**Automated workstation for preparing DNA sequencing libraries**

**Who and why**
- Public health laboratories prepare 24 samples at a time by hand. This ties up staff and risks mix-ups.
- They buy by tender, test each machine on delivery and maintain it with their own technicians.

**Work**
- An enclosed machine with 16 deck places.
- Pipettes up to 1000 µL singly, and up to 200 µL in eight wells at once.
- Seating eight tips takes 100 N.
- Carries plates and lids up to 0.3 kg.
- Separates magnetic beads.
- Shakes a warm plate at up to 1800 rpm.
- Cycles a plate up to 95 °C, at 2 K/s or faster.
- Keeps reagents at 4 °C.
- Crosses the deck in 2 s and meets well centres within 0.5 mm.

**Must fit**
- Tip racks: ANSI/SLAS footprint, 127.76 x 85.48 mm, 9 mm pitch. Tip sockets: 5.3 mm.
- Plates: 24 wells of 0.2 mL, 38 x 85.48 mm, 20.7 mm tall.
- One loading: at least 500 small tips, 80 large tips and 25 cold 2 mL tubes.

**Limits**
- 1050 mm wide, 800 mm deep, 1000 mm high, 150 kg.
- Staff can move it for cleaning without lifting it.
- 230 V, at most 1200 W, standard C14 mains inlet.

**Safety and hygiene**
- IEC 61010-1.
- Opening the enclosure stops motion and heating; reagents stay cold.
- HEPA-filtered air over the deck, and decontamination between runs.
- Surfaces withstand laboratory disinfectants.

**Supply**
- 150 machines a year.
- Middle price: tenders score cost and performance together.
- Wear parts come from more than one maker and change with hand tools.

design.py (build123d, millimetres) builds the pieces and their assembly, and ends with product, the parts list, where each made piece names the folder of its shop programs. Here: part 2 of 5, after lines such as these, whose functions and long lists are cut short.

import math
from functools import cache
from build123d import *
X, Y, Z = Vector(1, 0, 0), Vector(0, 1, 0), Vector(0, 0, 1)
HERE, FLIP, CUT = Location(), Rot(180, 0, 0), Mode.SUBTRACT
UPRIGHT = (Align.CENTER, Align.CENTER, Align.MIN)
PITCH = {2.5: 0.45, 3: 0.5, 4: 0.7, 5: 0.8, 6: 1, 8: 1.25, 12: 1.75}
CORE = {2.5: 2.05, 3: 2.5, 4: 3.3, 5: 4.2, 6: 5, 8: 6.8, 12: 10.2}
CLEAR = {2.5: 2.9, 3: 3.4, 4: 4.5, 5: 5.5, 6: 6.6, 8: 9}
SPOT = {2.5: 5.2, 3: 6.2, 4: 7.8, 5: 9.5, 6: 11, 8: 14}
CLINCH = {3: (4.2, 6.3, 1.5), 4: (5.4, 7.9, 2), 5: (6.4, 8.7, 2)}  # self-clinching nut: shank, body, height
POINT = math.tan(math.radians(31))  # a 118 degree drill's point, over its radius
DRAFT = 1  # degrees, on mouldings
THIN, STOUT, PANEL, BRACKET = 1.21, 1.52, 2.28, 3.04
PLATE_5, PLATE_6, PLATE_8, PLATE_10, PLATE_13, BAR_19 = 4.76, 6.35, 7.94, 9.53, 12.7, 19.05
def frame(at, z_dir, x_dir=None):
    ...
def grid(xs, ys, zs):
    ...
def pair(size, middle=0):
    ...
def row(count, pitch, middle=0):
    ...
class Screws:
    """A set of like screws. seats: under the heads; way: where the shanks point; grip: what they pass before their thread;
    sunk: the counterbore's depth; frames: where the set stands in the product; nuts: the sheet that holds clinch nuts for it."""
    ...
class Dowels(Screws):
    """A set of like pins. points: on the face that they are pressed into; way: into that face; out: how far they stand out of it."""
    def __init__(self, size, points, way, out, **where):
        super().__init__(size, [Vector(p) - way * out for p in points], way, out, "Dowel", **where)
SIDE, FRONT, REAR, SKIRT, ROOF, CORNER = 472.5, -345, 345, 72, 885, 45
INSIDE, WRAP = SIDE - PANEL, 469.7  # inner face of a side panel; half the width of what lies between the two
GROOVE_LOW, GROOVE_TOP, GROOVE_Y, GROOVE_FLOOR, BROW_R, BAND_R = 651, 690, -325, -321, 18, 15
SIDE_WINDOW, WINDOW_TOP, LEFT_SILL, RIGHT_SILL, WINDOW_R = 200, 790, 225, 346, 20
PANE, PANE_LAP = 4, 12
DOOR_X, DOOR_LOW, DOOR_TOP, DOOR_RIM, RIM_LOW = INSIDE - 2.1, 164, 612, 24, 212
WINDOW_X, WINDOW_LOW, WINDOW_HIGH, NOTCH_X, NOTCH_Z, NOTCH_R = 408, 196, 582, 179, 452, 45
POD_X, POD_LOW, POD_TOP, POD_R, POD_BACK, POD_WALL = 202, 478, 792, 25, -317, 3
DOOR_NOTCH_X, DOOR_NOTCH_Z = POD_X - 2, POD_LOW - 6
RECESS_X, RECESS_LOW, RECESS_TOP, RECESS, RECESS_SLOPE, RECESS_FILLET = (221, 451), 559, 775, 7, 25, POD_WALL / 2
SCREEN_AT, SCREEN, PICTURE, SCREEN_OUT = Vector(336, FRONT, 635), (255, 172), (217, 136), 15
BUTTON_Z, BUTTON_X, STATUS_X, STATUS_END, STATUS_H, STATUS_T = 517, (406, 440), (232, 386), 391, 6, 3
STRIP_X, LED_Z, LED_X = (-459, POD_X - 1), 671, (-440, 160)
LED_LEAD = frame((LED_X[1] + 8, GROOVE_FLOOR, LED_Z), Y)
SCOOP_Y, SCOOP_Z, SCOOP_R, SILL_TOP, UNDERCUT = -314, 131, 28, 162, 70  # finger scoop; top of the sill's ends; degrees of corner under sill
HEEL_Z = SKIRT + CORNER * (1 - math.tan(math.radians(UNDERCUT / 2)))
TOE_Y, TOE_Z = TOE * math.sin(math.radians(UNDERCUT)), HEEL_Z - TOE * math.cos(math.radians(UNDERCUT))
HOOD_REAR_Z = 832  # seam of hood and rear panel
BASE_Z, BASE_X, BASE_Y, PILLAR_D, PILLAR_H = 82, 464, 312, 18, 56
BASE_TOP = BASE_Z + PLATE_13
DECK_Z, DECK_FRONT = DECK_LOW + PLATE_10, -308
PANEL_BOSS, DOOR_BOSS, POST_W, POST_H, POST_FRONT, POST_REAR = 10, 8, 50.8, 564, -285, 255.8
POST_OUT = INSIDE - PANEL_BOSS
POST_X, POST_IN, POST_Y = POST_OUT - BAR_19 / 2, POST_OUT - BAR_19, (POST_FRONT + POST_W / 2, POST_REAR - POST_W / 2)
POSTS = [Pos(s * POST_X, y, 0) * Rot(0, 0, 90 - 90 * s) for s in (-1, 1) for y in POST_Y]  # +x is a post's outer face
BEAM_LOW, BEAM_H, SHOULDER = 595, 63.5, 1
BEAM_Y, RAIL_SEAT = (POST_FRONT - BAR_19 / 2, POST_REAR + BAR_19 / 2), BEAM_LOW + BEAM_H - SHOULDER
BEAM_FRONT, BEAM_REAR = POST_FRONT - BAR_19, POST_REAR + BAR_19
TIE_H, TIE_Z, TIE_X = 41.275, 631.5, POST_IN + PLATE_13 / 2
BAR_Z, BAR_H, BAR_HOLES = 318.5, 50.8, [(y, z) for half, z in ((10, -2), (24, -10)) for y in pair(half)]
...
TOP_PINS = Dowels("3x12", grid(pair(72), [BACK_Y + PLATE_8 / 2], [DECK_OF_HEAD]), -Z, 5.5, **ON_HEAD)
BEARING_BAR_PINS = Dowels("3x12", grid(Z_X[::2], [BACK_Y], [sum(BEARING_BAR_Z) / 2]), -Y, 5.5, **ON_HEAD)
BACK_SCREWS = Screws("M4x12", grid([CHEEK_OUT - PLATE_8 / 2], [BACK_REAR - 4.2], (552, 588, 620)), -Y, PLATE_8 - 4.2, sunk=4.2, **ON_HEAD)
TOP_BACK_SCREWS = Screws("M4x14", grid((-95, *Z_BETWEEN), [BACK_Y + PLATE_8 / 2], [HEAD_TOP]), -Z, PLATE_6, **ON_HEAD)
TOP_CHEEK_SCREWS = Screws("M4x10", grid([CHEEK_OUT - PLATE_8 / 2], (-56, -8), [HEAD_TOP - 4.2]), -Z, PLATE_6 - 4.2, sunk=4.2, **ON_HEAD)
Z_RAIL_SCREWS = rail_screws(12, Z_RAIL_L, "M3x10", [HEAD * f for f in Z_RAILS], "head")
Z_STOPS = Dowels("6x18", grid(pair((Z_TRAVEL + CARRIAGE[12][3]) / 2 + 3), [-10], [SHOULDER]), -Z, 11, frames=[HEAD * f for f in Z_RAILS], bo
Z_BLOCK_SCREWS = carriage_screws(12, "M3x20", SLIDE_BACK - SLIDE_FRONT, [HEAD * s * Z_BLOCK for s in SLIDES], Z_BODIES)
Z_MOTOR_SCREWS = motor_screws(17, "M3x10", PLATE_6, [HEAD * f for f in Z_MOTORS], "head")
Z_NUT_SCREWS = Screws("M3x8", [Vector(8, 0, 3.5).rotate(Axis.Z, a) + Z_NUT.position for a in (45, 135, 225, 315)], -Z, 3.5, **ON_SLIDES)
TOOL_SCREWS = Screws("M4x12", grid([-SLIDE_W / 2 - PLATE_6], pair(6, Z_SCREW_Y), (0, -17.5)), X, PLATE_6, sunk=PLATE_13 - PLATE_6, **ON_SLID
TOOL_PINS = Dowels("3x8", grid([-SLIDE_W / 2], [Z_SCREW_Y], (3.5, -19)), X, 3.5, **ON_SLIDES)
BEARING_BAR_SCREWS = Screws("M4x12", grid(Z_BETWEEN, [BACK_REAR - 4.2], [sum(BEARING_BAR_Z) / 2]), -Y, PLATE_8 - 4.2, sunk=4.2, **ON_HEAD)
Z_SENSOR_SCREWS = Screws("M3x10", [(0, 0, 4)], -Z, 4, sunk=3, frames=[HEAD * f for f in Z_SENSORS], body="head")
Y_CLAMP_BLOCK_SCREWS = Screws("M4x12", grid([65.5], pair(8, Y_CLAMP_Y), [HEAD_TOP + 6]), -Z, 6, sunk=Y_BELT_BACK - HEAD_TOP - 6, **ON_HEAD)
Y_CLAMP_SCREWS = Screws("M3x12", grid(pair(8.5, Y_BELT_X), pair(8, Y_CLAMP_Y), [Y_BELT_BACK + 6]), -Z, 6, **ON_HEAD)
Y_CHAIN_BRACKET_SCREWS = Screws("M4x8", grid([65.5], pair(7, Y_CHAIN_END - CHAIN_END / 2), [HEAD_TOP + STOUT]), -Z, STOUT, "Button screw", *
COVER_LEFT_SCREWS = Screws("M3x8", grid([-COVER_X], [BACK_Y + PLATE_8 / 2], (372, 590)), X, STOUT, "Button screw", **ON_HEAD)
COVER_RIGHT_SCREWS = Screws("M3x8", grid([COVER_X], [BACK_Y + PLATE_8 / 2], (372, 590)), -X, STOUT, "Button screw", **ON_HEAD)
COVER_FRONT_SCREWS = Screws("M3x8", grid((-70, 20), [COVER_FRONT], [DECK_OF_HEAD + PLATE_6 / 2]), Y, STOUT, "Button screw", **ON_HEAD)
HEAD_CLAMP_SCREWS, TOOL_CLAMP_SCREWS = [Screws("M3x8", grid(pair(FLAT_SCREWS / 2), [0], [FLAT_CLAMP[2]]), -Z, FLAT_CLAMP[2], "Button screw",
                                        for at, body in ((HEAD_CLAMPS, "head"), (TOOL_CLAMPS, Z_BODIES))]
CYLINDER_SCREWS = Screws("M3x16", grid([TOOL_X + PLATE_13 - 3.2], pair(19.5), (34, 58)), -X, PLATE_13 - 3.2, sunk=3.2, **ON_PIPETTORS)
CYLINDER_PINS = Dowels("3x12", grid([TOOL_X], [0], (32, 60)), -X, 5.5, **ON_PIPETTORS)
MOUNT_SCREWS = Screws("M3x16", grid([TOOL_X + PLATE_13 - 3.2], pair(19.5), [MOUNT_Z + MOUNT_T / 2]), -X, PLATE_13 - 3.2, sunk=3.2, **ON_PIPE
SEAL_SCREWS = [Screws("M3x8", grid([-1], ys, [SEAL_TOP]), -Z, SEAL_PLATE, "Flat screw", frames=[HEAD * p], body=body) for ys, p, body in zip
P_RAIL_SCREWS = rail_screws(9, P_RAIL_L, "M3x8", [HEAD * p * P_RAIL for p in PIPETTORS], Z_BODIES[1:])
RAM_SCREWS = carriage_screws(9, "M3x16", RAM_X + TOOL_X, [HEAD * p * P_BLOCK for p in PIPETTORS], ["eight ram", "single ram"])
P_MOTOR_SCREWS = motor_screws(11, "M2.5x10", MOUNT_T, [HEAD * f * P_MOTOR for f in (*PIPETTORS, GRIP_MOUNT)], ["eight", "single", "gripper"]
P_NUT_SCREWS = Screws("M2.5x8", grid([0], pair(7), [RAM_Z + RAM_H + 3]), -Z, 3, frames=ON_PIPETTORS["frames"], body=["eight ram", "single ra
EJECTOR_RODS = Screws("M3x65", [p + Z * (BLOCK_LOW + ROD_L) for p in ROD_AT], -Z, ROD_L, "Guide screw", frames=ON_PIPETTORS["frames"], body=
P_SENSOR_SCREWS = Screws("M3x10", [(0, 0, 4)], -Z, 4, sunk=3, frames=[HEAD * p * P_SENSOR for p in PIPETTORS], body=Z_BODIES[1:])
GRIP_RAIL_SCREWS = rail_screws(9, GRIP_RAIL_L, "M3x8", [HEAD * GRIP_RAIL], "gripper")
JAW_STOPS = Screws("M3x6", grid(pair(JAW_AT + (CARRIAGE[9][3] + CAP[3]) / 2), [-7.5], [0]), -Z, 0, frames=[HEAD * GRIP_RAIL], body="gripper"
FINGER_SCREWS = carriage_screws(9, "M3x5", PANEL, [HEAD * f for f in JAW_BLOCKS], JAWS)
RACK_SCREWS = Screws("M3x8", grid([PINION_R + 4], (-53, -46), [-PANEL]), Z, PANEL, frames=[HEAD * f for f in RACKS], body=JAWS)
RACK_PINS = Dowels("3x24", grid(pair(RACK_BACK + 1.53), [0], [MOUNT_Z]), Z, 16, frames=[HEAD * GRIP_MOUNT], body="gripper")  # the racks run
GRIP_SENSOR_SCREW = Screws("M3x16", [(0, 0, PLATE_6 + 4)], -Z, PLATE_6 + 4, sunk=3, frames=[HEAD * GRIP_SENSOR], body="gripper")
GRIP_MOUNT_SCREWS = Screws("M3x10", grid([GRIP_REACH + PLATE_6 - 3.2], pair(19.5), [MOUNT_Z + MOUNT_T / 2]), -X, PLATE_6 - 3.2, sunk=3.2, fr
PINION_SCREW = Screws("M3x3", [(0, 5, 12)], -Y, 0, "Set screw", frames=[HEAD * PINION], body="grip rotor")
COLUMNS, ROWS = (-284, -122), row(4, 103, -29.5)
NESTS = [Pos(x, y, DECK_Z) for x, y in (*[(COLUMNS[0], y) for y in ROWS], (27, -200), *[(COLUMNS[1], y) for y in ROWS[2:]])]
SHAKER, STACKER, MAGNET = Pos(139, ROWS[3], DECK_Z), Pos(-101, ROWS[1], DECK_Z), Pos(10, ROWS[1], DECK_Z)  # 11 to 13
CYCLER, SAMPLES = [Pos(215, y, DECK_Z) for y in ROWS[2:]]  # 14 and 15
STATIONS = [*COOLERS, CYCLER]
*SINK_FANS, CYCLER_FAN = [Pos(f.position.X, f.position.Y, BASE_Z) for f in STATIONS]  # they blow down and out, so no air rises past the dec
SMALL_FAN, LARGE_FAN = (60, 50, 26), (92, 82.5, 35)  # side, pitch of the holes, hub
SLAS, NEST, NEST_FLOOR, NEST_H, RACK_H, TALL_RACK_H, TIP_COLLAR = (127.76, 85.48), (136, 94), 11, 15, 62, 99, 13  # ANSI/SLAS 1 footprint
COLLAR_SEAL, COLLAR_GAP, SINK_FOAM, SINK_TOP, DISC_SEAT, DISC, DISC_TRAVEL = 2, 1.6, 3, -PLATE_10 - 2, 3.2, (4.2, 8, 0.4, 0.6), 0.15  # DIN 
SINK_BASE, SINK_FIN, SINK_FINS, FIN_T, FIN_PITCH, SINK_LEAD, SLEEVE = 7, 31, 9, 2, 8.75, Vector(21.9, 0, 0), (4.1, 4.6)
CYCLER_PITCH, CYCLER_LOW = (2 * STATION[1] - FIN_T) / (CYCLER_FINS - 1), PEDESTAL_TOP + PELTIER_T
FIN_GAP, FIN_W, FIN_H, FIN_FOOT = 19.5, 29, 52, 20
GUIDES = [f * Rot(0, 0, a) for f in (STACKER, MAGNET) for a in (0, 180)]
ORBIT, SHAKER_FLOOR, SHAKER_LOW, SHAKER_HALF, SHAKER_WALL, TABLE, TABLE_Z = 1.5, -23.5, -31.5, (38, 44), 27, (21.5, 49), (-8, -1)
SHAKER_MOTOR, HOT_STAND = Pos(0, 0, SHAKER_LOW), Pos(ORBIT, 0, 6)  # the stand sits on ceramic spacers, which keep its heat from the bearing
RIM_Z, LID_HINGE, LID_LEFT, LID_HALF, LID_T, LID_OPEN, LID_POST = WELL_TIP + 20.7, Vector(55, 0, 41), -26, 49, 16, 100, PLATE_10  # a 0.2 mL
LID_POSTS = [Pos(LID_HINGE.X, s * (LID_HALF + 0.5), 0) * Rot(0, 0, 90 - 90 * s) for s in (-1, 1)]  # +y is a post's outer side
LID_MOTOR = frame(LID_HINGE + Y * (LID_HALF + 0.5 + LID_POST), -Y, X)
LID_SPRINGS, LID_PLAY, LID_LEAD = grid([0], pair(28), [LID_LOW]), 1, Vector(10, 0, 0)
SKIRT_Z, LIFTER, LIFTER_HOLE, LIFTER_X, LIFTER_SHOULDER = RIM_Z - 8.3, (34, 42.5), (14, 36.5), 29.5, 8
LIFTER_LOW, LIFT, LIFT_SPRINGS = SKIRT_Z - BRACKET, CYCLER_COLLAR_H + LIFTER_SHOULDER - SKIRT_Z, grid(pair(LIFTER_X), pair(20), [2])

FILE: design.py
LIFT_SPRING_D, LIFT_WIRE, LIFT_SPRING_L = 6, 0.7, LIFTER_LOW - LIFT_SPRINGS[0].Z

NEST_SCREWS = Screws("M4x16", grid(pair(56), [0], [NEST_FLOOR - 4.2]), -Z, NEST_FLOOR - 4.2, sunk=4.2, frames=NESTS)
STATION_SCREWS = Screws("M4x20", grid(pair(3.5 * FIN_PITCH), pair(5 * CYCLER_PITCH), [DISC_SEAT + DISC[3] - DISC_TRAVEL]), -Z, DISC_SEAT + DISC[3] - DISC_TRAVEL - SINK_TOP, frames=STATIONS)
SINK_FAN_SCREWS, CYCLER_FAN_SCREWS = [Screws("M4x30", [(s, s, 25) for s in pair(fan[1] / 2)], -Z, 25, "Button screw", frames=at, nuts=STOUT) for fan, at in ((SMALL_FAN, SINK_FANS), (LARGE_FAN, [CYCLER_FAN]))]
STAND_SCREWS = Screws("M3x10", grid([0], pair(44), [2.8]), -Z, 2.8, sunk=3.2, frames=[STACKER, MAGNET])
GUIDE_SCREWS = Screws("M4x10", grid(pair(7, FIN_GAP + FIN_W / 2), [13], [BRACKET]), -Z, BRACKET, "Button screw", frames=GUIDES)
SHAKER_SCREWS = Screws("M4x12", grid(pair(32.5), pair(36), [-4.2]), -Z, PLATE_10 - 4.2, sunk=4.2, frames=[SHAKER])
SHAKER_MOTOR_SCREWS = motor_screws(17, "M3x8", SHAKER_FLOOR - SHAKER_LOW, [SHAKER * SHAKER_MOTOR], "frame", 3.5)
CRANK_SCREW = Screws("M3x4", [(0, 6, -18)], -Y, 0, "Set screw", frames=[SHAKER], body="crank")
TABLE_SCREWS = Screws("M3x16", [p + HOT_STAND.position for p in STAND_SCREWS.seats], -Z, STAND_SCREWS.grip + HOT_STAND.position.Z - TABLE_Z[1], sunk=3.2, frames=[SHAKER], body="table")
LID_POST_SCREWS = Screws("M4x16", grid(pair(10), [LID_POST / 2], [-PLATE_10]), Z, PLATE_10, frames=[CYCLER * f for f in LID_POSTS])
LID_MOTOR_SCREWS = Screws("M3x10", grid(pair(11.5), pair(11.5), [LID_POST - 3.2]), -Z, LID_POST - 3.2, sunk=3.2, frames=[CYCLER * LID_MOTOR])
CROSS_PIN = Dowels("3x16", [LID_HINGE + Vector(0, LID_HALF - 7, 8.5)], -Z, 0, frames=[CYCLER], body="lid")
LID_GUIDES = Screws("M3x20", [p + Z * (LID_T + LID_PLAY) for p in LID_SPRINGS], -Z, LID_T + LID_PLAY, "Guide screw", frames=[CYCLER], body="lid plate")
LIFTER_GUIDES = Screws("M3x14", grid(pair(LIFTER_X), [0], [SKIRT_Z + LIFT]), -Z, LIFTER_SHOULDER, "Guide screw", frames=[CYCLER])

# Electrics. Units on the tray lie with their z toward the rear and their y up
def on_tray(x, z, off=0):
    return frame((x, TRAY_Y + off, z), Y, -X)


def board_holes(size):
    """One at each corner; the large board has more, to bear the push on its plugs."""
    return grid(pair(size[0] / 2 - 5), pair(size[1] / 2 - 5), [0]) + INNER_HOLES * (size == THERMAL_BOARD)


def headers(size):
    """The places of the keyed headers on a board."""
    return [Vector(x, y, BOARD_T) for y in pair(size[1] / 2 - 9) for x in row(6, 21)]


BOARD, THERMAL_BOARD, BOARD_T, STANDOFF, SPACERS = (150, 84), (150, 130), 1.6, 8, {"Short spacer": 10, "Long spacer": 40}
INNER_HOLES = grid((-31.5, 10.5), [-44], [0]) + grid((-31.5, 22), [44], [0])
BOARD_HOLES, PLUGS = board_holes(BOARD), headers(BOARD)
UNITS = {"Heat supply": (225, 124, 41), "Motion supply": (215, 115, 30), "Mains filter": (70, 44, 30), "UV ballast": (100, 32, 22)}
UNIT_HOLES = [(pair(75), pair(25))] * 2 + [(pair(15), [0]), (pair(30), [0])]  # no screw may enter a supply deeper than 4
UNIT_AT = {"Heat supply": on_tray(-245, 312), "Motion supply": on_tray(-250, 468), "Mains filter": on_tray(-210, 180), "UV ballast": on_tray(20, 555)}
TRAY_BOARDS = [on_tray(x, z, STANDOFF - THIN) for x, z in ((20, 440), (240, 440), (20, 260), (240, 260))]  # power, drive and two thermal boards
TRAY_STANDOFFS = [b * Pos(p - Z * STANDOFF) for b, size in zip(TRAY_BOARDS, (BOARD, BOARD, THERMAL_BOARD, THERMAL_BOARD)) for p in board_holes(size)]
HEAD_BOARD_AT = Vector(-26, -24, HEAD_TOP)
HEAD_BOARDS = [Pos(HEAD_BOARD_AT + Z * z) for z in (SPACERS["Short spacer"], sum(SPACERS.values()) + BOARD_T)]
# Inlet and network port stand on brackets of the tray and look through the rear panel, which comes off with nothing on it but its earth wire
INLET_AT, PORT_AT = [frame((x, REAR_IN - 0.3, 180), Y, -X) for x in (-320, 340)]
INLET_FACE, PORT_FACE, BRIDGE, BRIDGE_FOOT, BRIDGE_H = 68, 44, 84, 18, INLET_AT.position.Y - TRAY_Y
LOOM_SLOTS, LOOM_SLOT, WING_HOLE, SHELF_SLOTS, SHELF_SLOT = [(20, 126), (240, 126)], (120, 30), (X_BELT_Y, X_MOTOR.position.Z - 71), (-20, 400), (50, 23)
CEILING_HOLES, DECK_HOLES, UV_LEAD = [(SHELF_SLOTS[1], X_CHAIN_Y), (SCREEN_AT.X, -311)], [(350, 92), (320, ROWS[2]), (-360, -272)], UV_AT.position + X * 178
POD_CLIP = frame((SCREEN_AT.X, FRONT + RECESS + POD_WALL, 748), Y, X)  # it keeps the pod's cables out of the arm's way
LARGE_BUSH, SMALL_BUSH, GROMMET = (26, THIN), (14, PLATE_10), 6  # hole and panel
LARGE_BUSHES = [*[Pos(x, y, FILTER_Z) for x, y in CEILING_HOLES], frame((TRAY_X - THIN, *WING_HOLE), -X)]
# Earth: the inlet's wire ends on the first lug of the base plate. Each panel that comes off or swings has a bare boss, a lug and a wire of its own;
# band, sill and liner are earthed through their screws, whose seats are masked
BASE_LUGS, BEAM_LUG, LUG_T = [Pos(x, 304, BASE_TOP) for x in (-290, -400, 404)], frame((-340, BEAM_FRONT, 606), -Y, X), 0.8
EARTH_BOSSES = {"Rear panel": frame((-255, REAR_IN, 140), -Y, -X), "Left panel": frame((-INSIDE, 304, 160), X, Z), "Right panel": frame((INSIDE, 304, 160), -X, Z),
                "Hood": frame((360, 262, ROOF - THIN), -Z, -Y), "Door": frame((-410, FRONT + STOUT, PIVOT_Z + 3), Y, -X)}
PANEL_LUGS = [f * Pos(0, 0, PANEL_BOSS) for f in EARTH_BOSSES.values()]

UNIT_SCREWS = [Screws("M4x5", grid(*at, [-THIN]), Z, THIN, "Button screw", frames=[UNIT_AT[name]]) for name, at in zip(UNITS, UNIT_HOLES)]
INLET_SCREWS = Screws("M3x8", grid(pair(20), [0], [3]), -Z, 3, "Flat screw", frames=[INLET_AT], nuts=THIN)
BRIDGE_SCREWS = Screws("M4x8", grid(pair(13), pair(BRIDGE / 2 + 10), [THIN - BRIDGE_H]), -Z, THIN, "Button screw", frames=[INLET_AT, PORT_AT], nuts=THIN)
TRAY_BOARD_SCREWS = [Screws("M3x6", [p + Z * BOARD_T for p in board_holes(size)], -Z, BOARD_T, frames=at) for size, at in ((BOARD, TRAY_BOARDS[:2]), (THERMAL_BOARD, TRAY_BOARDS[2:]))]
BOARD_SPACERS = [Screws("M3x6", [p + HEAD_BOARD_AT + Z * k * (SPACERS["Short spacer"] + BOARD_T) for p in BOARD_HOLES], -Z, k * BOARD_T, kind, **ON_HEAD) for k, kind in enumerate(SPACERS)]
EARTH_SCREWS, BEAM_EARTH_SCREW = [Screws("M5x10", [Z * LUG_T], -Z, LUG_T, frames=lugs) for lugs in (BASE_LUGS, [BEAM_LUG])]
PANEL_EARTH_SCREWS = Screws("M5x10", [Z * LUG_T], -Z, LUG_T, frames=PANEL_LUGS, body=["frame"] * 4 + ["door"])
HEAD_BOARD_SCREWS = Screws("M3x6", [p + Z * BOARD_T for p in BOARD_HOLES], -Z, BOARD_T, frames=[HEAD * HEAD_BOARDS[1]], body="head")


# Features
def rect(a0, a1, b0, b1, r=0):
    return [(a0, b0, r), (a1, b0, r), (a1, b1, r), (a0, b1, r)]


def outline(corners):
    """A face through corners (a, b) or (a, b, radius)."""
    points, turns = [Vector(c[0], c[1]) for c in corners], []
    for k, corner in enumerate(corners):
        p, r = points[k], corner[2] if len(corner) > 2 else 0
        back, on = (points[k - 1] - p).normalized(), (points[(k + 1) % len(points)] - p).normalized()
        half = math.radians(back.get_angle(on)) / 2
        turns.append((p + back * r / math.tan(half), p + (back + on).normalized() * (r / math.sin(half) - r), p + on * r / math.tan(half)) if r else (p, None, p))
    edges = []
    for (start, middle, end), following in zip(turns, turns[1:] + turns[:1]):
        if middle is not None:
            edges.append(Edge.make_three_point_arc(start, middle, end))
        if (following[0] - end).length > 1e-6:
            edges.append(Edge.make_line(end, following[0]))
    return Face(Wire(edges))


def prism(axis, corners, low, high, mode=Mode.ADD, draft=0):
    """Sketches an outline across that axis (in y z, x z or x y) and extrudes it from low to high. With draft it narrows toward +x, -y or +z."""
    plane = {"x": Plane.YZ.offset(low), "y": Plane.XZ.offset(-high), "z": Plane.XY.offset(low)}[axis]
    with BuildSketch(plane) as sketch:
        add(outline(corners))
    extrude(sketch.sketch, amount=high - low, dir=plane.z_dir, taper=draft, mode=mode)


def block(x0, x1, y0, y1, z0, z1, mode=Mode.ADD):
    with Locations(((x0 + x1) / 2, (y0 + y1) / 2, (z0 + z1) / 2)):
        Box(abs(x1 - x0), abs(y1 - y0), abs(z1 - z0), mode=mode)


def slots(axis, middles, a, b, low, high):
    """Round-ended slots, a by b."""
    plane = {"x": Plane.YZ.offset(low), "y": Plane.XZ.offset(-high), "z": Plane.XY.offset(low)}[axis]
    with BuildSketch(plane) as sketch:
        with Locations(*middles):
            SlotOverall(max(a, b), min(a, b), rotation=0 if a > b else 90)
    extrude(sketch.sketch, amount=high - low, dir=plane.z_dir, mode=CUT)


def turned(profile, places=(HERE,), mode=Mode.ADD):
    """Revolves a profile of (radius, z) about the z axis of each place."""
    body = Solid.revolve(Plane.XZ * outline(profile), 360, Axis.Z)
    with Locations(*places):
        add(body, mode=mode)


def rods(points, way, d, length, mode=Mode.ADD):
    with Locations(*[frame(p, way) for p in points]):
        Cylinder(d / 2, length, align=UPRIGHT, mode=mode)


def holes(points, way, d, depth, lead=0, blind=False):
    """Holes from those points on; lead: the chamfer at the mouth; blind: they end in the drill's point."""
    mouth = [(d / 2 + lead, 0), (d / 2, lead)] if lead else [(d / 2, 0)]
    turned([(0, 0), *mouth, (d / 2, depth), (0, depth + blind * POINT * d / 2)], [frame(p, way) for p in points], CUT)


def reamed(points, way, d, depth):
    """Blind reamed holes: the drill before the reamer goes a little deeper."""
    holes(points, way, d, depth, 0.3)
    holes(points, way, round(d - 0.2, 1), depth + 0.8, blind=True)

def hexagon(flats, low, high, mode=Mode.ADD):
    r = flats / math.sqrt(3)
    prism("z", [(r * math.cos(k * math.pi / 3), r * math.sin(k * math.pi / 3)) for k in range(6)], low, high, mode)


def drill(screws, frames=(HERE,)):
    """Clearance holes for a set of screws, with their counterbores or countersinks."""
    r, spot, cone = CLEAR[screws.d] / 2, SPOT[screws.d] / 2, 1.13 * screws.d
    if screws.kind == "Flat screw":
        mouth = [(0, 0), (cone, 0), (r, cone - r)]
    else:
        mouth = [(0, -screws.sunk), (spot, -screws.sunk), (spot, 0), (r, 0)] if screws.sunk else [(0, 0), (r, 0)]
    turned([*mouth, (r, screws.grip), (0, screws.grip)], screws.places(frames), CUT)


def tap(screws, frames=(HERE,), through=0):
    """Tapped holes for a set of screws: through so thick a wall, or blind with room for the tap."""
    r, core, pitch = screws.d / 2, CORE[screws.d] / 2, PITCH[screws.d]
    thread = math.ceil(2 * (screws.length - screws.grip + 1.6 * pitch)) / 2
    pilot = thread + math.ceil(3.2 * pitch) / 2
    end = [(r, through), (0, through)] if through else [(r, thread), (core, thread), (core, pilot), (0, pilot + POINT * core)]
    turned([(0, 0), (r, 0), *end], screws.places(frames, screws.grip), CUT)


def clinch(screws, frames=(HERE,)):
    """Holes for the clinch nuts of a set of screws."""
    with Locations(*screws.places(frames, screws.grip)):
        Cylinder(CLINCH[screws.d][0] / 2, screws.nuts, align=UPRIGHT, mode=CUT)


def ream(dowels, frames=(HERE,), through=0, slip=False, jig=False):
    """Holes that grip a set of dowels, or that slip over their free ends: blind, or through so thick a wall. In a jig the reamer goes down to the drill's point."""
    for place in dowels.places(frames, dowels.grip):
        way, d, depth = (-Plane(place).z_dir, dowels.d + 0.03, dowels.grip) if slip else (Plane(place).z_dir, dowels.d - 0.03, dowels.length - dowels.grip)
        if through:
            holes([place.position], way, d, through)
        elif jig:
            holes([place.position], way, d, depth + 1, 0.3, blind=True)
        else:
            reamed([place.position], way, d, depth + 0.5)


def strip(path, t):
    """The section of a sheet bent along path; it lies to the left of it. A third number is a bend's outer radius, else the inner one is t."""
    points, near, far = [Vector(p[0], p[1]) for p in path], [], []
    ways = [(b - a).normalized() for a, b in zip(points, points[1:])]
    for p, corner, before, after in zip(points, path, ways[:1] + ways, ways + ways[-1:]):
        q = p + Z.cross(before + after) * t / (1 + before.dot(after))
        turn, outer = before.cross(after).Z, corner[2] if len(corner) > 2 else 2 * t
        radii = (0, 0) if abs(turn) < 1e-9 else (outer, outer - t) if turn > 0 else (outer - t, outer)
        near.append((p.X, p.Y, radii[0]))
        far.append((q.X, q.Y, radii[1]))
    return near + far[::-1]


def flange(a, b, out, up, height, t, then=0):
    """Bends a flange up from the edge a-b of a sheet's outer face, with a relief at each end. then: a return, inward if positive."""
    a, b, along = Vector(a), Vector(b), out.cross(up)
    start, length, relief = a if (b - a).dot(along) > 0 else b, (b - a).length, 2 * t + 0.4
    plane = Plane(origin=start, x_dir=out, z_dir=along)
    with BuildSketch(plane) as notch:
        add(outline(rect(-2 * t, t, 0, t)))
    extrude(notch.sketch, amount=length, dir=along, mode=CUT)
    with BuildSketch(plane.offset(relief)) as section:
        add(outline(strip([(-3 * t, 0), (0, 0), (0, height), *([(-then, height)] if then else [])], t)))
    extrude(section.sketch, amount=length - 2 * relief, dir=along)


# Made pieces
@cache
def make_base_plate():
    with BuildPart() as plate:
        prism("z", rect(-BASE_X, BASE_X, -BASE_Y, BASE_Y, 6), BASE_Z, BASE_TOP)
        prism("z", rect(DUCT_X[0] + 10, DUCT_X[1] - 10, DUCT_Y[0] + 10, DUCT_Y[1] - 10, 12), BASE_Z, BASE_TOP, CUT)  # the cooling air comes in here
        prism("z", rect(*HATCH_X, *HATCH_Y, 8), BASE_Z, BASE_TOP, CUT)
        holes([(x, y, BASE_Z) for x, y, _ in CASTERS], Z, 12, PLATE_13)  # M12 caster stems
        for screws in (POST_SCREWS, PILLAR_FEET):
            drill(screws, screws.frames)
        for screws in (DUCT_SCREWS, SILL_END_SCREWS, LINER_FEET, TRAY_FEET, HATCH_SCREWS):
            tap(screws, screws.frames, PLATE_13)
        tap(EARTH_SCREWS, BASE_LUGS, PLATE_13)
    return plate.part


@cache
def make_fan_tray():
    with BuildPart() as tray:
        prism("z", rect(HATCH_X[0] - HATCH_LAP, HATCH_X[1] + HATCH_LAP, HATCH_Y[0] - HATCH_LAP, HATCH_Y[1] + HATCH_LAP, 6), BASE_Z - STOUT, BASE_Z)
        for fans, side in ((SINK_FANS, SMALL_FAN[0]), ([CYCLER_FAN], LARGE_FAN[0])):
            for x in row(side // 9, 8.5):  # too narrow for a finger
                slots("z", [(f.position.X + x, f.position.Y) for f in fans], 6, round(math.sqrt((side - 4) ** 2 - 4 * x ** 2)), BASE_Z - STOUT, BASE_Z)
        clinch(SINK_FAN_SCREWS, SINK_FANS)
        clinch(CYCLER_FAN_SCREWS, [CYCLER_FAN])
        drill(HATCH_SCREWS)
        drill(EXHAUST_SCREWS)
    return tray.part


@cache
def make_deck_pillar():
    with BuildPart() as pillar:
        rods([(0, 0, BASE_TOP)], Z, PILLAR_D, PILLAR_H)
        chamfer(pillar.edges().filter_by(GeomType.CIRCLE), 0.5)
        for screws in (PILLAR_FEET, PILLAR_HEADS):
            tap(screws, [Pos(*PILLARS[0]).inverse()])
    return pillar.part


@cache
def make_post():
    with BuildPart() as post:
        block(*pair(BAR_19 / 2), *pair(POST_W / 2), BASE_TOP, BASE_TOP + POST_H)
        holes(grid([TIE_X - POST_X], [-POST_W / 2], pair(10.5, TIE_Z)), Y, CLEAR[6], POST_W)
        ream(FRONT_PINS, [f.inverse() for f in POSTS[::2]], jig=True)  # in both edges, so that one post serves all four corners
        tap(POST_SCREWS)
        drill(PANEL_SCREWS)
        tap(BAR_SCREWS, through=BAR_19)
        tap(STRUT_PLATE_SCREWS, through=BAR_19)
    return post.part


@cache
def make_side_beam():
    with BuildPart() as beam:
        block(*pair(PLATE_13 / 2), POST_FRONT + POST_W, POST_REAR - POST_W, *pair(TIE_H / 2, TIE_Z))
        for screws in (FRONT_TIES, REAR_TIES):
            tap(screws, [Pos(-TIE_X, 0, 0)])
    return beam.part


@cache
def make_side_bar():
    with BuildPart() as bar:
        prism("x", rect(POST_Y[0] - 14, POST_Y[1] + 14, *pair(BAR_H / 2, BAR_Z), 8), POST_IN - PLATE_6, POST_IN)
        holes([(POST_IN, sum(POST_Y) / 2 + y, BAR_Z + z) for y, z in BAR_HOLES], -X, CLEAR[3], PLATE_6)
        drill(BAR_SCREWS, BAR_SCREWS.frames)
    return bar.part


def side_panel(side, corners, sill):
    with BuildPart() as panel:
        faces = sorted((side * INSIDE, side * SIDE))
        prism("x", [(FRONT, SKIRT, CORNER), (REAR, SKIRT, CORNER), (REAR, ROOF, CORNER), (FRONT, ROOF, CORNER), *corners], *faces)
        prism("x", rect(*pair(SIDE_WINDOW), sill, WINDOW_TOP, WINDOW_R), *faces, CUT)
    return panel.part


@cache
def make_left_panel():
    return side_panel(-1, [(FRONT, GROOVE_TOP, BROW_R), (GROOVE_Y, GROOVE_TOP, 1), (GROOVE_Y, GROOVE_LOW, 1), (FRONT, GROOVE_LOW, BAND_R)], LEFT_SILL)


@cache
def make_right_panel():
    return side_panel(1, [], RIGHT_SILL)


def side_pane(side, sill):
    with BuildPart() as pane:
        prism("x", rect(*pair(SIDE_WINDOW + PANE_LAP), sill - PANE_LAP, WINDOW_TOP + PANE_LAP, WINDOW_R + PANE_LAP), *sorted((side * INSIDE, side * (INSIDE - PANE))))
    return pane.part


@cache
def make_left_pane():
    return side_pane(-1, LEFT_SILL)


@cache
def make_right_pane():
    return side_pane(1, RIGHT_SILL)


@cache
def make_hood():
    with BuildPart() as hood:
        prism("x", strip([(REAR, HOOD_REAR_Z), (REAR, ROOF, CORNER), (FRONT, ROOF, CORNER), (FRONT, GROOVE_TOP, BROW_R), (GROOVE_FLOOR + 3, GROOVE_TOP)], THIN), *pair(WRAP))
        prism("y", [(POD_X - 1, POD_LOW), (SIDE, POD_LOW), (SIDE, POD_TOP + 1), (POD_X - 1, POD_TOP + 1, POD_R + 1)], FRONT, POST_FRONT, CUT)
        slots("z", [(x, FILTER_Y + y) for x in row(21, 16) for y in pair(36)], 7, 62, ROOF - THIN, ROOF)  # air intake
        drill(HOOD_SCREWS)
    return hood.part


@cache
def make_band():
    with BuildPart() as band:
        prism("x", strip([(GROOVE_FLOOR, GROOVE_TOP - 0.5), (GROOVE_FLOOR, GROOVE_LOW), (FRONT, GROOVE_LOW, BAND_R), (FRONT, DOOR_TOP + 1.7)], THIN), -WRAP, POD_X - 1)
        drill(BAND_SCREWS, HINGES)
        holes([LED_LEAD.position], Y, GROMMET, THIN)
    return band.part


@cache
def make_light_strip():
    with BuildPart() as light:
        block(*STRIP_X, GROOVE_Y, GROOVE_FLOOR, GROOVE_LOW + 1.5, GROOVE_TOP - 0.5)
        prism("y", rect(STRIP_X[0] + 2, STRIP_X[1] - 8, *pair(6, LED_Z), 3.5), GROOVE_FLOOR - 2, GROOVE_FLOOR, CUT)  # room for the LED tape, its grommet and two screw heads
    return light.part


def door_window(lap):
    x, low, high, r = WINDOW_X + lap, WINDOW_LOW - lap, WINDOW_HIGH + lap, 16 + lap
    return [(-x, low, r), (x, low, r), (x, NOTCH_Z + lap, r - 6), (NOTCH_X + lap, NOTCH_Z + lap, NOTCH_R - lap), (NOTCH_X + lap, high, r - 6), (-x, high, r)]


@cache
def make_door():
    """The skin. Its lower edge is the lip that the fingers pull on."""
    with BuildPart() as door:
        prism("y", [(-DOOR_X, DOOR_LOW, 1.5), (DOOR_X, DOOR_LOW, 1.5), (DOOR_X, DOOR_NOTCH_Z), (DOOR_NOTCH_X, DOOR_NOTCH_Z, POD_R + 2), (DOOR_NOTCH_X, DOOR_TOP), (-DOOR_X, DOOR_TOP)], FRONT, DOOR_BACK)
        prism("y", door_window(0), FRONT, DOOR_BACK, CUT)
        flange((-DOOR_X, FRONT, RIM_LOW), (-DOOR_X, FRONT, DOOR_TOP), -X, Y, DOOR_RIM, STOUT)
        flange((DOOR_X, FRONT, RIM_LOW), (DOOR_X, FRONT, DOOR_NOTCH_Z), X, Y, DOOR_RIM + 4, STOUT)
        flange((DOOR_NOTCH_X, FRONT, DOOR_NOTCH_Z + POD_R + 4), (DOOR_NOTCH_X, FRONT, DOOR_TOP), X, Y, DOOR_RIM, STOUT)
    return door.part


@cache
def make_door_ledge():  # the finger pocket behind the lip
    with BuildPart() as ledge:
        prism("x", strip([(LEDGE_Y, DOOR_LOW + 1.5), (LEDGE_Y, LEDGE_TOP), (DOOR_BACK, LEDGE_TOP), (DOOR_BACK, DOOR_LOW + 1.5)], THIN), *pair(LEDGE_X))
        prism("z", rect(*pair(20, DOOR_MAGNET.position.X), LEDGE_Y - 5, LEDGE_Y + 5, 2), DOOR_LOW, LEDGE_TOP, CUT)  # through flange and bend: no steel stands between magnet and switch
    return ledge.part


def hinge_relief(low, high):
    prism("y", rect(HINGE_X[1] - PLATE_13 / 2 - 1.5, POD_X + 10, PIVOT_Z - 12.5, DOOR_TOP, 2), low, high, CUT)


@cache
def make_door_frame():
    """It is bonded behind the skin, forms the window's reveal, and carries the right gas spring's push round the pod to the hinges."""
    right, shoulder = DOOR_NOTCH_X - 3.5, DOOR_NOTCH_Z - 1
    with BuildPart() as ring:
        prism("y", [(-FRAME_X, LEDGE_TOP, 3), (FRAME_X, LEDGE_TOP, 3), (FRAME_X, shoulder, 3), (right, shoulder, POD_R + 5), (right, FRAME_TOP), (-FRAME_X, FRAME_TOP, 3)], DOOR_BACK, DOOR_BACK + PLATE_13)
        prism("y", door_window(0.5), DOOR_BACK, DOOR_BACK + PLATE_13, CUT)
        hinge_relief(DOOR_BACK, DOOR_BACK + PLATE_13)
    return ring.part


@cache
def make_door_pane():
    with BuildPart() as pane:
        prism("y", door_window(PANE_LAP - 2), DOOR_BACK + PLATE_13, DOOR_BACK + PLATE_13 + PANE)
        hinge_relief(DOOR_BACK + PLATE_13, DOOR_BACK + PLATE_13 + PANE)
    return pane.part


@cache
def make_hinge_bracket():
    face, floor = BEAM_FRONT, GROOVE_FLOOR + THIN
    with BuildPart() as bracket:
        prism("x", [(PIVOT_Y - 7, PIVOT_Z - 11, 6), (face + 6, PIVOT_Z - 11), (face + 6, BEAM_LOW), (face, BEAM_LOW), (face, GROOVE_LOW - 2), (floor + 7, GROOVE_LOW + 6, 4), (floor + 7, LED_Z + 7),
                    (floor, LED_Z + 7), (floor, GROOVE_LOW + 3), (face - 14, GROOVE_LOW - 3, 4), (face - 14, PIVOT_Z + 6, 3), (PIVOT_Y - 7, PIVOT_Z + 6, 6)], *pair(PLATE_13 / 2))
        holes([(-PLATE_13 / 2, face + 1.5, BEAM_LOW + 1.5)], X, 5.2, PLATE_13)  # relief: the ledge under the beam clocks it
        holes([(PLATE_13 / 2, PIVOT_Y, PIVOT_Z)], -X, 6.03, PLATE_13, 0.3)
        drill(HINGE_SCREWS)
        tap(BAND_SCREWS, through=7)
    return bracket.part


@cache
def make_strut_plate():
    with BuildPart() as plate:
        prism("x", [(STRUT_FOOT.Y - 9, STRUT_FOOT.Z - 9, 8), (POST_Y[0] + 12, STRUT_FOOT.Z - 21, 4), (POST_Y[0] + 12, STRUT_FOOT.Z + 21, 4), (STRUT_FOOT.Y - 9, STRUT_FOOT.Z + 9, 8)], *pair(PLATE_6 / 2))
        holes([STRUT_FOOT - X * PLATE_6 / 2], X, 5, PLATE_6)  # M5 for the gas spring's pin
        drill(STRUT_PLATE_SCREWS, [Pos(-(BAR_19 + PLATE_6) / 2, POST_Y[0], 0)])
    return plate.part


def pod_face(inset):
    return [(POD_X + inset, POD_LOW + inset, POD_R - inset), (WRAP - inset, POD_LOW + inset, 6 - inset), (WRAP - inset, POD_TOP - inset, 6 - inset), (POD_X + inset, POD_TOP - inset, POD_R - inset)]


def pod_recess(margin):
    return rect(RECESS_X[0] - margin, RECESS_X[1] + margin, RECESS_LOW - margin, RECESS_TOP + margin, 9 + margin)


def recess_tub(margin, low, high, radius):
    """The screen's recess, or the wall behind it, rounded at its floor."""
    with BuildPart(mode=Mode.PRIVATE) as tub:
        prism("y", pod_recess(margin), low, high, draft=-RECESS_SLOPE)
        fillet(tub.faces().sort_by(Axis.Y)[-1].edges(), radius)
    return tub.part


@cache
def pod_skin():
    """The pod's outer form, as the mould's cavity gives it."""
    with BuildPart() as skin:
        prism("y", pod_face(0), FRONT, POD_BACK, draft=DRAFT)
        fillet(skin.faces().sort_by(Axis.Y)[0].edges(), 1.5)
        add(recess_tub(0, FRONT, FRONT + RECESS, RECESS_FILLET), mode=CUT)
        prism("y", rect(STATUS_X[0] - 0.2, STATUS_END, *pair(STATUS_H / 2 + 0.2, BUTTON_Z), 3), FRONT, FRONT + STATUS_T, CUT, -DRAFT)
    return skin.part


@cache
def make_pod():
    inside, floor = FRONT + POD_WALL, FRONT + RECESS + POD_WALL
    with BuildPart() as pod:
        add(pod_skin())
        prism("y", pod_face(POD_WALL), inside, POD_BACK, CUT, DRAFT)
        add(recess_tub(2, inside, floor, RECESS_FILLET + POD_WALL))
        prism("y", rect(STATUS_X[0] - 2.2, STATUS_END + 2, *pair(STATUS_H / 2 + 2.2, BUTTON_Z), 5), inside, inside + 2.5, draft=-DRAFT)
        add(recess_tub(0, FRONT, FRONT + RECESS, RECESS_FILLET), mode=CUT)
        prism("y", rect(STATUS_X[0] - 0.2, STATUS_END, *pair(STATUS_H / 2 + 0.2, BUTTON_Z), 3), FRONT, FRONT + STATUS_T, CUT, -DRAFT)
        fillet(pod.faces().filter_by(Axis.Y).filter_by_position(Axis.Y, inside - 0.01, inside + 0.01).sort_by(SortBy.AREA)[-1].edges(), 1)
        holes([(STATUS_X[0] + 6, FRONT, BUTTON_Z)], Y, 4.5, 6)
        holes(grid(BUTTON_X, [FRONT], [BUTTON_Z]), Y, 19.2, POD_WALL)
        tall = BEAM_FRONT - floor  # cored bosses for heat-set inserts
        turned([(2.5, 0), (4.6, 0), (5, tall, 1), (6.5, tall), (2, tall + 1), (2, tall), (2.3, 9), (2.5, 9)], [frame((s.X, BEAM_FRONT, s.Z), -Y) for s in POD_SCREWS.seats])
        tall = POST_FRONT - 0.3 - inside  # a prop takes a blow on the buttons to the post
        turned([(5, 0), (6.6, 0), (7.1, tall, 1), (8.6, tall), (4.5, tall + 1), (4.5, tall)], [frame((POST_X, POST_FRONT - 0.3, POD_LOW + 15), -Y)])
        drill(SCREEN_SCREWS)
        slots("y", [(SCREEN_AT.X, SCREEN_AT.Z - 60)], 40, 16, FRONT, floor)  # the screen's plugs
    return pod.part


@cache
def make_sill():
    with BuildPart() as sill:
        prism("x", strip([(-288, DECK_Z + THIN), (SCOOP_Y, DECK_Z + THIN), (FRONT, SCOOP_Z, SCOOP_R), (FRONT, HEEL_Z, CORNER), (FRONT + TOE_Y, TOE_Z)], THIN), *pair(WINDOW_X))
        drill(SILL_SCREWS)
        for screws in (DOOR_SWITCH_SCREWS, DOOR_CATCH_SCREWS):
            drill(screws, screws.frames)
    return sill.part


@cache
def make_sill_end():
    half, back = (WRAP - WINDOW_X - 0.5) / 2, -BASE_Y - 0.5
    with BuildPart() as end:
        prism("x", [(FRONT, SILL_TOP, 1), (FRONT, HEEL_Z, CORNER), (FRONT + TOE_Y, TOE_Z), (back, TOE_Z + 4), (back, SILL_TOP)], *pair(half))
        prism("x", [(FRONT + 3, SILL_TOP - 3), (FRONT + 3, BASE_TOP + 12), (FRONT + 9, BASE_TOP + 6), (back, BASE_TOP + 6), (back, SILL_TOP - 3)], *pair(half - 3), CUT)
        prism("z", rect(*pair(18), back - 4, POST_FRONT - 5, 3), BASE_TOP, BASE_TOP + 6)
        drill(SILL_END_SCREWS)
    return end.part


@cache
def make_air_duct():
    (front, rear), left, knee, lip, floor = DUCT_Y, DUCT_X[0], DUCT_X[0] + DUCT_SLOPE, BASE_Z - THIN, DUCT_Z - THIN
    with BuildPart() as duct:
        prism("x", strip([(front - DUCT_LIP, lip), (front, lip), (front, floor), (rear, floor), (rear, lip), (rear + DUCT_LIP, lip)], THIN), knee + 2, DUCT_MOUTH)
        prism("y", strip([(knee + 10, DUCT_Z), (knee, DUCT_Z), (left, BASE_Z), (left - DUCT_LIP, BASE_Z)], THIN), front + 2 * THIN + 0.4, rear - 2 * THIN - 0.4)
        for y in (front, rear - THIN):
            prism("y", [(knee + 2, DUCT_Z + 2), (knee + 2, BASE_Z - 3), (left + 3, BASE_Z - 3), (knee - 2, DUCT_Z + 2)], y, y + THIN)
        drill(DUCT_SCREWS)
    return duct.part


@cache
def make_exhaust_guide():
    (left, right), (front, rear), height = EXHAUST_X, EXHAUST_Y, BASE_Z - STOUT - EXHAUST_Z
    with BuildPart() as guide:
        block(left + 2 * THIN, right - 2 * THIN, front + 2 * THIN, rear, EXHAUST_Z, EXHAUST_Z + THIN)
        flange((left, front, EXHAUST_Z), (right, front, EXHAUST_Z), -Y, Z, height - 0.3, THIN)
        for x, out in ((left, -X), (right, X)):
            flange((x, front, EXHAUST_Z), (x, rear, EXHAUST_Z), out, Z, height, THIN, EXHAUST_LIP)
        clinch(EXHAUST_SCREWS)
    return guide.part


@cache
def make_liner():
    with BuildPart() as liner:
        block(*pair(POST_OUT), POST_REAR, POST_REAR + THIN, BASE_TOP, BEAM_LOW)
        flange((-TRAY_X, POST_REAR, BEAM_LOW), (TRAY_X, POST_REAR, BEAM_LOW), Z, Y, 18, THIN)
        flange((-POST_OUT, POST_REAR, BASE_TOP), (POST_OUT, POST_REAR, BASE_TOP), -Z, Y, 18, THIN)
        slots("y", LOOM_SLOTS, *LOOM_SLOT, POST_REAR, POST_REAR + THIN)
        drill(LINER_FEET)
        drill(LINER_HEADS)
    return liner.part


@cache
def make_electronics_tray():
    with BuildPart() as tray:
        block(*pair(TRAY_X - 2 * THIN), BEAM_REAR, TRAY_Y, BASE_TOP, TRAY_TOP)
        flange((-TRAY_X, BEAM_REAR, BASE_TOP), (TRAY_X, BEAM_REAR, BASE_TOP), -Z, Y, 21, THIN)
        for s in (-1, 1):
            flange((s * TRAY_X, BEAM_REAR, WING_Z[0]), (s * TRAY_X, BEAM_REAR, WING_Z[1]), X * s, Y, REAR_IN - BEAM_REAR, THIN, 20)
        holes([(TRAY_X - THIN, *WING_HOLE)], X, LARGE_BUSH[0], THIN)
        slots("y", LOOM_SLOTS, *LOOM_SLOT, BEAM_REAR, TRAY_Y)
        holes([f.position for f in TRAY_STANDOFFS], Y, CLINCH[3][0], THIN)
        for screws in (TRAY_FEET, TRAY_HEADS, *UNIT_SCREWS):
            drill(screws, screws.frames)
        clinch(REAR_SCREWS)
        clinch(BRIDGE_SCREWS, BRIDGE_SCREWS.frames)
    return tray.part


def bridge(width):
    """A hat section whose face is z = 0."""
    half, foot = BRIDGE / 2, THIN - BRIDGE_H
    prism("x", strip([(half + BRIDGE_FOOT, foot), (half, foot), (half, 0), (-half, 0), (-half, foot), (-half - BRIDGE_FOOT, foot)], THIN), *pair(width / 2))
    drill(BRIDGE_SCREWS)


@cache
def make_inlet_bracket():
    with BuildPart() as bracket:
        bridge(INLET_FACE)
        prism("z", rect(*pair(27.5 / 2), *pair(47.5 / 2), 1), -THIN, 0, CUT)  # IEC C14 inlet with switch and fuse
        clinch(INLET_SCREWS)
    return bracket.part


@cache
def make_port_bracket():
    with BuildPart() as bracket:
        bridge(PORT_FACE)
        holes([(0, 0, 0)], -Z, 22.2, THIN)
    return bracket.part


@cache
def make_rear_panel():
    with BuildPart() as panel:
        prism("x", strip([(REAR - TOE_Y, TOE_Z), (REAR, HEEL_Z, CORNER), (REAR, HOOD_REAR_Z - 0.5)], THIN), *pair(WRAP))
        slots("y", [(x, z) for x in row(22, 18, 110) for z in (170, 545)] + [(x, z) for x in row(10, 18, -250) for z in (312, 468)], 6, 50, REAR_IN, REAR)
        prism("y", rect(*pair(27, INLET_AT.position.X), *pair(28, INLET_AT.position.Z), 4), REAR_IN, REAR, CUT)
        holes([PORT_AT.position], Y, 31, 2 * THIN)
        drill(REAR_SCREWS)
        drill(REAR_TOP_SCREWS)
    return panel.part


@cache
def make_ceiling():
    with BuildPart() as ceiling:
        block(*pair(POST_OUT - 2 * THIN), CEILING_FRONT, REAR_IN, CEILING_Z, FILTER_Z)
        for s in (-1, 1):
            flange((s * POST_OUT, -CEILING_SIDE, CEILING_Z), (s * POST_OUT, CEILING_SIDE, CEILING_Z), X * s, Z, ROOF - THIN - CEILING_Z, THIN, 22)
        flange((-POST_OUT, CEILING_FRONT, CEILING_Z), (POST_OUT, CEILING_FRONT, CEILING_Z), -Y, Z, 20, THIN)
        flange((-POST_OUT, REAR_IN, CEILING_Z), (POST_OUT, REAR_IN, CEILING_Z), Y, Z, 28, THIN)
        slots("z", [(x, FILTER_Y + y) for x in row(16, 23) for y in row(3, 74)], 16, 66, CEILING_Z, FILTER_Z)  # filtered air comes down here
        holes([(x, y, CEILING_Z) for x, y in CEILING_HOLES], Z, LARGE_BUSH[0], THIN)
        holes([UV_LEAD], Z, GROMMET, THIN)
        for screws in (CEILING_SCREWS, SHELF_SCREWS, FILTER_SCREWS, UV_SCREWS):
            drill(screws, screws.frames)
        clinch(HOOD_SCREWS)
        clinch(REAR_TOP_SCREWS)
    return ceiling.part


@cache
def make_ceiling_rib():
    with BuildPart() as rib:
        prism("x", strip([(0, 20), (0, 0), (20, 0)], THIN), *pair(POST_OUT - 25))
    return rib.part


@cache
def make_chain_shelf():
    with BuildPart() as shelf:
        prism("x", strip([(SHELF_Y[0], SHELF_Z), (SHELF_Y[1], SHELF_Z), (SHELF_Y[1], CEILING_Z), (SHELF_Y[1] - 21, CEILING_Z)], THIN), *pair(POST_OUT + 5))
        slots("z", [(x, X_CHAIN_Y) for x in SHELF_SLOTS], *SHELF_SLOT, SHELF_Z, SHELF_Z + THIN)
        block(*pair(20, CEILING_HOLES[0][0]), SHELF_Y[0], SHELF_Y[1] - 4, CEILING_Z - THIN, CEILING_Z, CUT)  # cables to the roof space
        clinch(SHELF_SCREWS)
        clinch(X_CHAIN_FOOT)
    return shelf.part


@cache
def make_filter_hood():
    x, y, top = FILTER[0] / 2 + 2 * THIN, FILTER[1] / 2 + 2 * THIN, FILTER_TOP + THIN
    with BuildPart() as hood:
        block(*pair(x), *pair(y, FILTER_Y), FILTER_TOP, top)
        for s in (-1, 1):
            flange((-x, FILTER_Y + s * y, top), (x, FILTER_Y + s * y, top), Y * s, -Z, top - FILTER_Z - THIN, THIN, -22)
            flange((s * x, FILTER_Y - y, top), (s * x, FILTER_Y + y, top), X * s, -Z, top - FILTER_Z - THIN, THIN, -22)
        holes([f.position for f in AIR_FANS], -Z, 115, THIN)
        clinch(FILTER_SCREWS)
        clinch(AIR_FAN_SCREWS, AIR_FANS)
    return hood.part


def x_beam(k, pins, tapped, drilled):
    """One of the two beams. The rear rail lies against the shoulder of its milled seat; the front one has play, and is set parallel by running the arm along it."""
    y, out, play = BEAM_Y[k], 2 * k - 1, (0.6, 0)[k]
    with BuildPart() as beam:
        block(*pair(POST_OUT), *pair(BAR_19 / 2, y), BEAM_LOW, BEAM_LOW + BEAM_H)
        block(*pair(POST_OUT), y - out * BAR_19 / 2, y + out * (RAIL[15][0] / 2 + play), RAIL_SEAT, RAIL_SEAT + SHOULDER, CUT)
        tap(X_RAIL_SCREWS, [X_RAILS[k]])
        tap(X_STOP_SCREWS, X_STOPS[2 * k:2 * k + 2])
        ream(pins, slip=True, jig=True)
        for screws in tapped:
            tap(screws, screws.frames)
        for screws in drilled:
            drill(screws)
    return beam.part


@cache
def make_front_beam():
    return x_beam(0, FRONT_PINS, [HINGE_SCREWS, BEAM_EARTH_SCREW], [FRONT_TIES, POD_SCREWS])


@cache
def make_rear_beam():
    return x_beam(1, REAR_PINS, [LINER_HEADS, TRAY_HEADS, X_MOTOR_PLATE_SCREWS, X_IDLER_PLATE_SCREWS, X_SENSOR_SCREW], [REAR_TIES])


@cache
def make_x_stop():
    with BuildPart() as stop:
        prism("y", [(-STOP_TOE[0], 0), (X_STOP[0], 0), (X_STOP[0], X_STOP[1], 2), (0, X_STOP[1], 2), (0, STOP_TOE[1], 3), (-STOP_TOE[0], STOP_TOE[1], 2)], *pair(PLATE_13 / 2))
        drill(X_STOP_SCREWS)
        tap(X_BUMPERS[1], through=X_STOP[0])
    return stop.part

@cache
def make_y_stop():
    with BuildPart() as stop:
        block(-Y_STOP[0], 0, *pair(Y_STOP[1] / 2), 0, Y_STOP[2])
        drill(Y_STOP_SCREWS)
        tap(Y_BUFFERS, through=Y_STOP[0])
    return stop.part


@cache
def make_x_motor_plate():
    with BuildPart() as plate:
        prism("z", rect(*pair(33, X_MOTOR_X - 1), *DRIVE_PLATE_Y, 4), BEAM_LOW - PLATE_6, BEAM_LOW)
        holes([X_MOTOR.position], Z, NEMA[23][2] + 0.1, PLATE_6, 0.4)  # NEMA 23
        tap(X_MOTOR_SCREWS, [X_MOTOR], PLATE_6)
        drill(X_MOTOR_PLATE_SCREWS)
    return plate.part


@cache
def make_x_idler_plate():
    x = X_IDLER.position.X
    with BuildPart() as plate:
        prism("z", [(x - 26, DRIVE_PLATE_Y[0], 4), (x + 37, DRIVE_PLATE_Y[0], 4), (x + 37, BEAM_REAR + 6, 8), (x + 12, X_BELT_Y + 12, 8), (x - 12, X_BELT_Y + 12, 8), (x - 26, BEAM_REAR + 6, 8)], BEAM_LOW - PLATE_6, BEAM_LOW)
        slots("z", [(s.X, s.Y) for s in X_IDLER_PLATE_SCREWS.seats], 14, CLEAR[5], BEAM_LOW - PLATE_6, BEAM_LOW)  # to tension the belt
        tap(X_IDLER_SCREW, [X_IDLER], PLATE_6)
    return plate.part


@cache
def make_front_foot():
    y, end = BEAM_Y[0], Y_BEAM_ENDS[0] + TONGUE
    with BuildPart() as foot:
        prism("z", [(FOOT_LEFT, y - FOOT_HALF, 3), (Y_BEAM_RIGHT, y - FOOT_HALF, 3), (Y_BEAM_RIGHT, end, 3), (TONGUE_X, end, 3), (TONGUE_X, y + FOOT_HALF, 4), (FOOT_LEFT, y + FOOT_HALF, 3)], FOOT_Z, FOOT_TOP)
        drill(X_BLOCK_SCREWS, X_BLOCKS[:2])
        drill(Y_BEAM_SCREWS)
        ream(Y_BEAM_PINS, through=PLATE_13, slip=True)
        tap(Y_IDLER_BRACKET_SCREWS, through=PLATE_13)
    return foot.part


@cache
def make_rear_foot():
    y, end = BEAM_Y[1] - FOOT_HALF, Y_BEAM_ENDS[1] - TONGUE
    with BuildPart() as foot:
        prism("z", [(FOOT_LEFT, y, 3), (TONGUE_X, y, 4), (TONGUE_X, end, 3), (Y_BEAM_RIGHT, end, 3), (Y_BEAM_RIGHT, X_BELT_BACK + 2, 3), (FOOT_LEFT, X_BELT_BACK + 2, 3)], FOOT_Z, FOOT_TOP)
        drill(X_BLOCK_SCREWS, X_BLOCKS[2:])
        drill(Y_BEAM_SCREWS)
        drill(HANGER_SCREWS)
        ream(Y_BEAM_PINS, through=PLATE_13, slip=True)
        ream(X_BLOCK_PINS, through=PLATE_13)
        tap(Y_MOTOR_BRACKET_SCREWS, through=PLATE_13)
        tap(X_CHAIN_BRACKET_SCREWS, through=PLATE_13)
    return foot.part


@cache
def make_y_beam():
    with BuildPart() as beam:
        block(Y_BEAM_X, Y_BEAM_RIGHT, *Y_BEAM_ENDS, FOOT_Z - BEAM_H, FOOT_Z)
        block(Y_BEAM_X, Y_SEAT, *Y_BEAM_ENDS, *pair(RAIL[15][0] / 2 + 0.1, Y_RAIL_Z), CUT)  # the rail's seat
        tap(Y_RAIL_SCREWS, [Y_RAIL])
        tap(Y_STOP_SCREWS, Y_STOPS)
        tap(Y_BEAM_SCREWS)
        ream(Y_BEAM_PINS, jig=True)
        tap(Y_SENSOR_SCREW, [Y_SENSOR])
        holes([Y_SENSOR_LEAD], X, 8.5, BAR_19)
    return beam.part


@cache
def make_belt_hanger():
    with BuildPart() as hanger:
        block(*HANGER_X, X_BELT_BACK - PLATE_13, X_BELT_BACK, X_BELT_Z - 16, FOOT_Z)  # the home sensor sees its front
        tap(HANGER_SCREWS)
        tap(X_CLAMP_SCREWS)
    return hanger.part


def belt_clamp(belt, slot, screws_along, screws_across):
    """A plate that bridges a belt and holds each of its ends by six teeth; z = 0 is the belt's back."""
    pitch, width, _, back, land, height = belt
    length = 14 * pitch - slot
    with BuildPart() as clamp:
        prism("z", rect(*pair(length / 2), *pair(screws_across + 4.5), 2), 0, 6)
        block(*pair(length / 2), *pair(width / 2 + 0.3), 0, back + land - 0.1, CUT)
        slots("z", [(x, 0) for x in row(13, pitch)], slot, width + 0.6 + slot, 0, back + land + height + 0.1)
        holes(grid(pair(screws_along), pair(screws_across), [0]), Z, CLEAR[3], 6)
    return clamp.part


@cache
def make_x_belt_clamp():
    return belt_clamp(X_BELT, 2, 12, 11.5)


@cache
def make_y_belt_clamp():
    return belt_clamp(Y_BELT, 1.3, 8, 8.5)


@cache
def make_sensor_pad():
    with BuildPart() as pad:
        block(-4, 20, *pair(PLATE_8 / 2), 0, PLATE_6)
        holes([(0, 0, PLATE_6)], -Z, CLEAR[3], PLATE_6)
    return pad.part


def y_bracket(path, y, half):
    prism("y", strip(path, BRACKET), *pair(half, y))
    tap(Y_TRAY_SCREWS, through=BRACKET)


@cache
def make_y_motor_bracket():
    with BuildPart() as bracket:
        y_bracket([(Y_BRACKET_X, Y_BRACKET_TOP), (Y_BRACKET_X, FOOT_TOP), (Y_BEAM_RIGHT, FOOT_TOP)], Y_MOTOR_Y, 21.5)
        holes([Y_MOTOR.position], X, NEMA[17][2] + 0.2, BRACKET)  # NEMA 17
        drill(Y_MOTOR_SCREWS, [Y_MOTOR])
        drill(Y_MOTOR_BRACKET_SCREWS)
    return bracket.part


@cache
def make_y_idler_bracket():
    with BuildPart() as bracket:
        y_bracket([(IDLER_TOE, FOOT_TOP), (Y_BRACKET_IN, FOOT_TOP), (Y_BRACKET_IN, Y_BRACKET_TOP)], Y_IDLER_Y, 15.5)
        clinch(Y_IDLER_SCREW, [Y_IDLER])
        slots("z", [(s.X, s.Y) for s in Y_IDLER_BRACKET_SCREWS.seats], CLEAR[4], 9, FOOT_TOP, FOOT_TOP + BRACKET)  # to tension the belt
    return bracket.part


@cache
def make_y_chain_tray():
    right = Y_CHAIN_X + CHAIN_W / 2 + 3
    with BuildPart() as tray:
        prism("y", strip([(Y_BRACKET_IN, Y_BRACKET_TOP), (Y_BRACKET_IN, Y_TRAY_Z), (right, Y_TRAY_Z), (right, Y_TRAY_Z + 10)], THIN), Y_IDLER_Y - 15.5, Y_MOTOR_Y + 8)
        slots("x", [(s.Y, s.Z) for s in Y_TRAY_SCREWS.seats[:2]], 9, CLEAR[3], Y_BRACKET_IN, Y_BRACKET_IN + THIN)
        drill(Y_TRAY_SCREWS)
        clinch(Y_CHAIN_FOOT)
    return tray.part


@cache
def make_x_chain_bracket():
    top = X_CHAIN_Z + 2 * CHAIN_R - STOUT
    with BuildPart() as bracket:
        prism("x", strip([(260, FOOT_TOP), (X_BELT_BACK + 2, FOOT_TOP), (X_BELT_BACK + 2, top), (X_CHAIN_Y + CHAIN_W / 2, top)], STOUT), X_CHAIN_END - CHAIN_END, X_CHAIN_END)
        drill(X_CHAIN_BRACKET_SCREWS)
        clinch(X_CHAIN_HEAD)
    return bracket.part


@cache
def make_cheek_plate():
    with BuildPart() as plate:
        prism("x", [(BACK_Y, CHEEK_LOW), (BACK_Y, DECK_OF_HEAD), (-64, DECK_OF_HEAD), (-64, 612, 8), (40, CHEEK_LOW, 8)], CHEEK_IN, CHEEK_OUT)
        drill(Y_BLOCK_SCREWS, Y_BLOCKS)
        ream(Y_BLOCK_PINS, through=PLATE_8)
        ream(CHEEK_PINS, jig=True)
        tap(BACK_SCREWS)
        tap(TOP_CHEEK_SCREWS)
    return plate.part
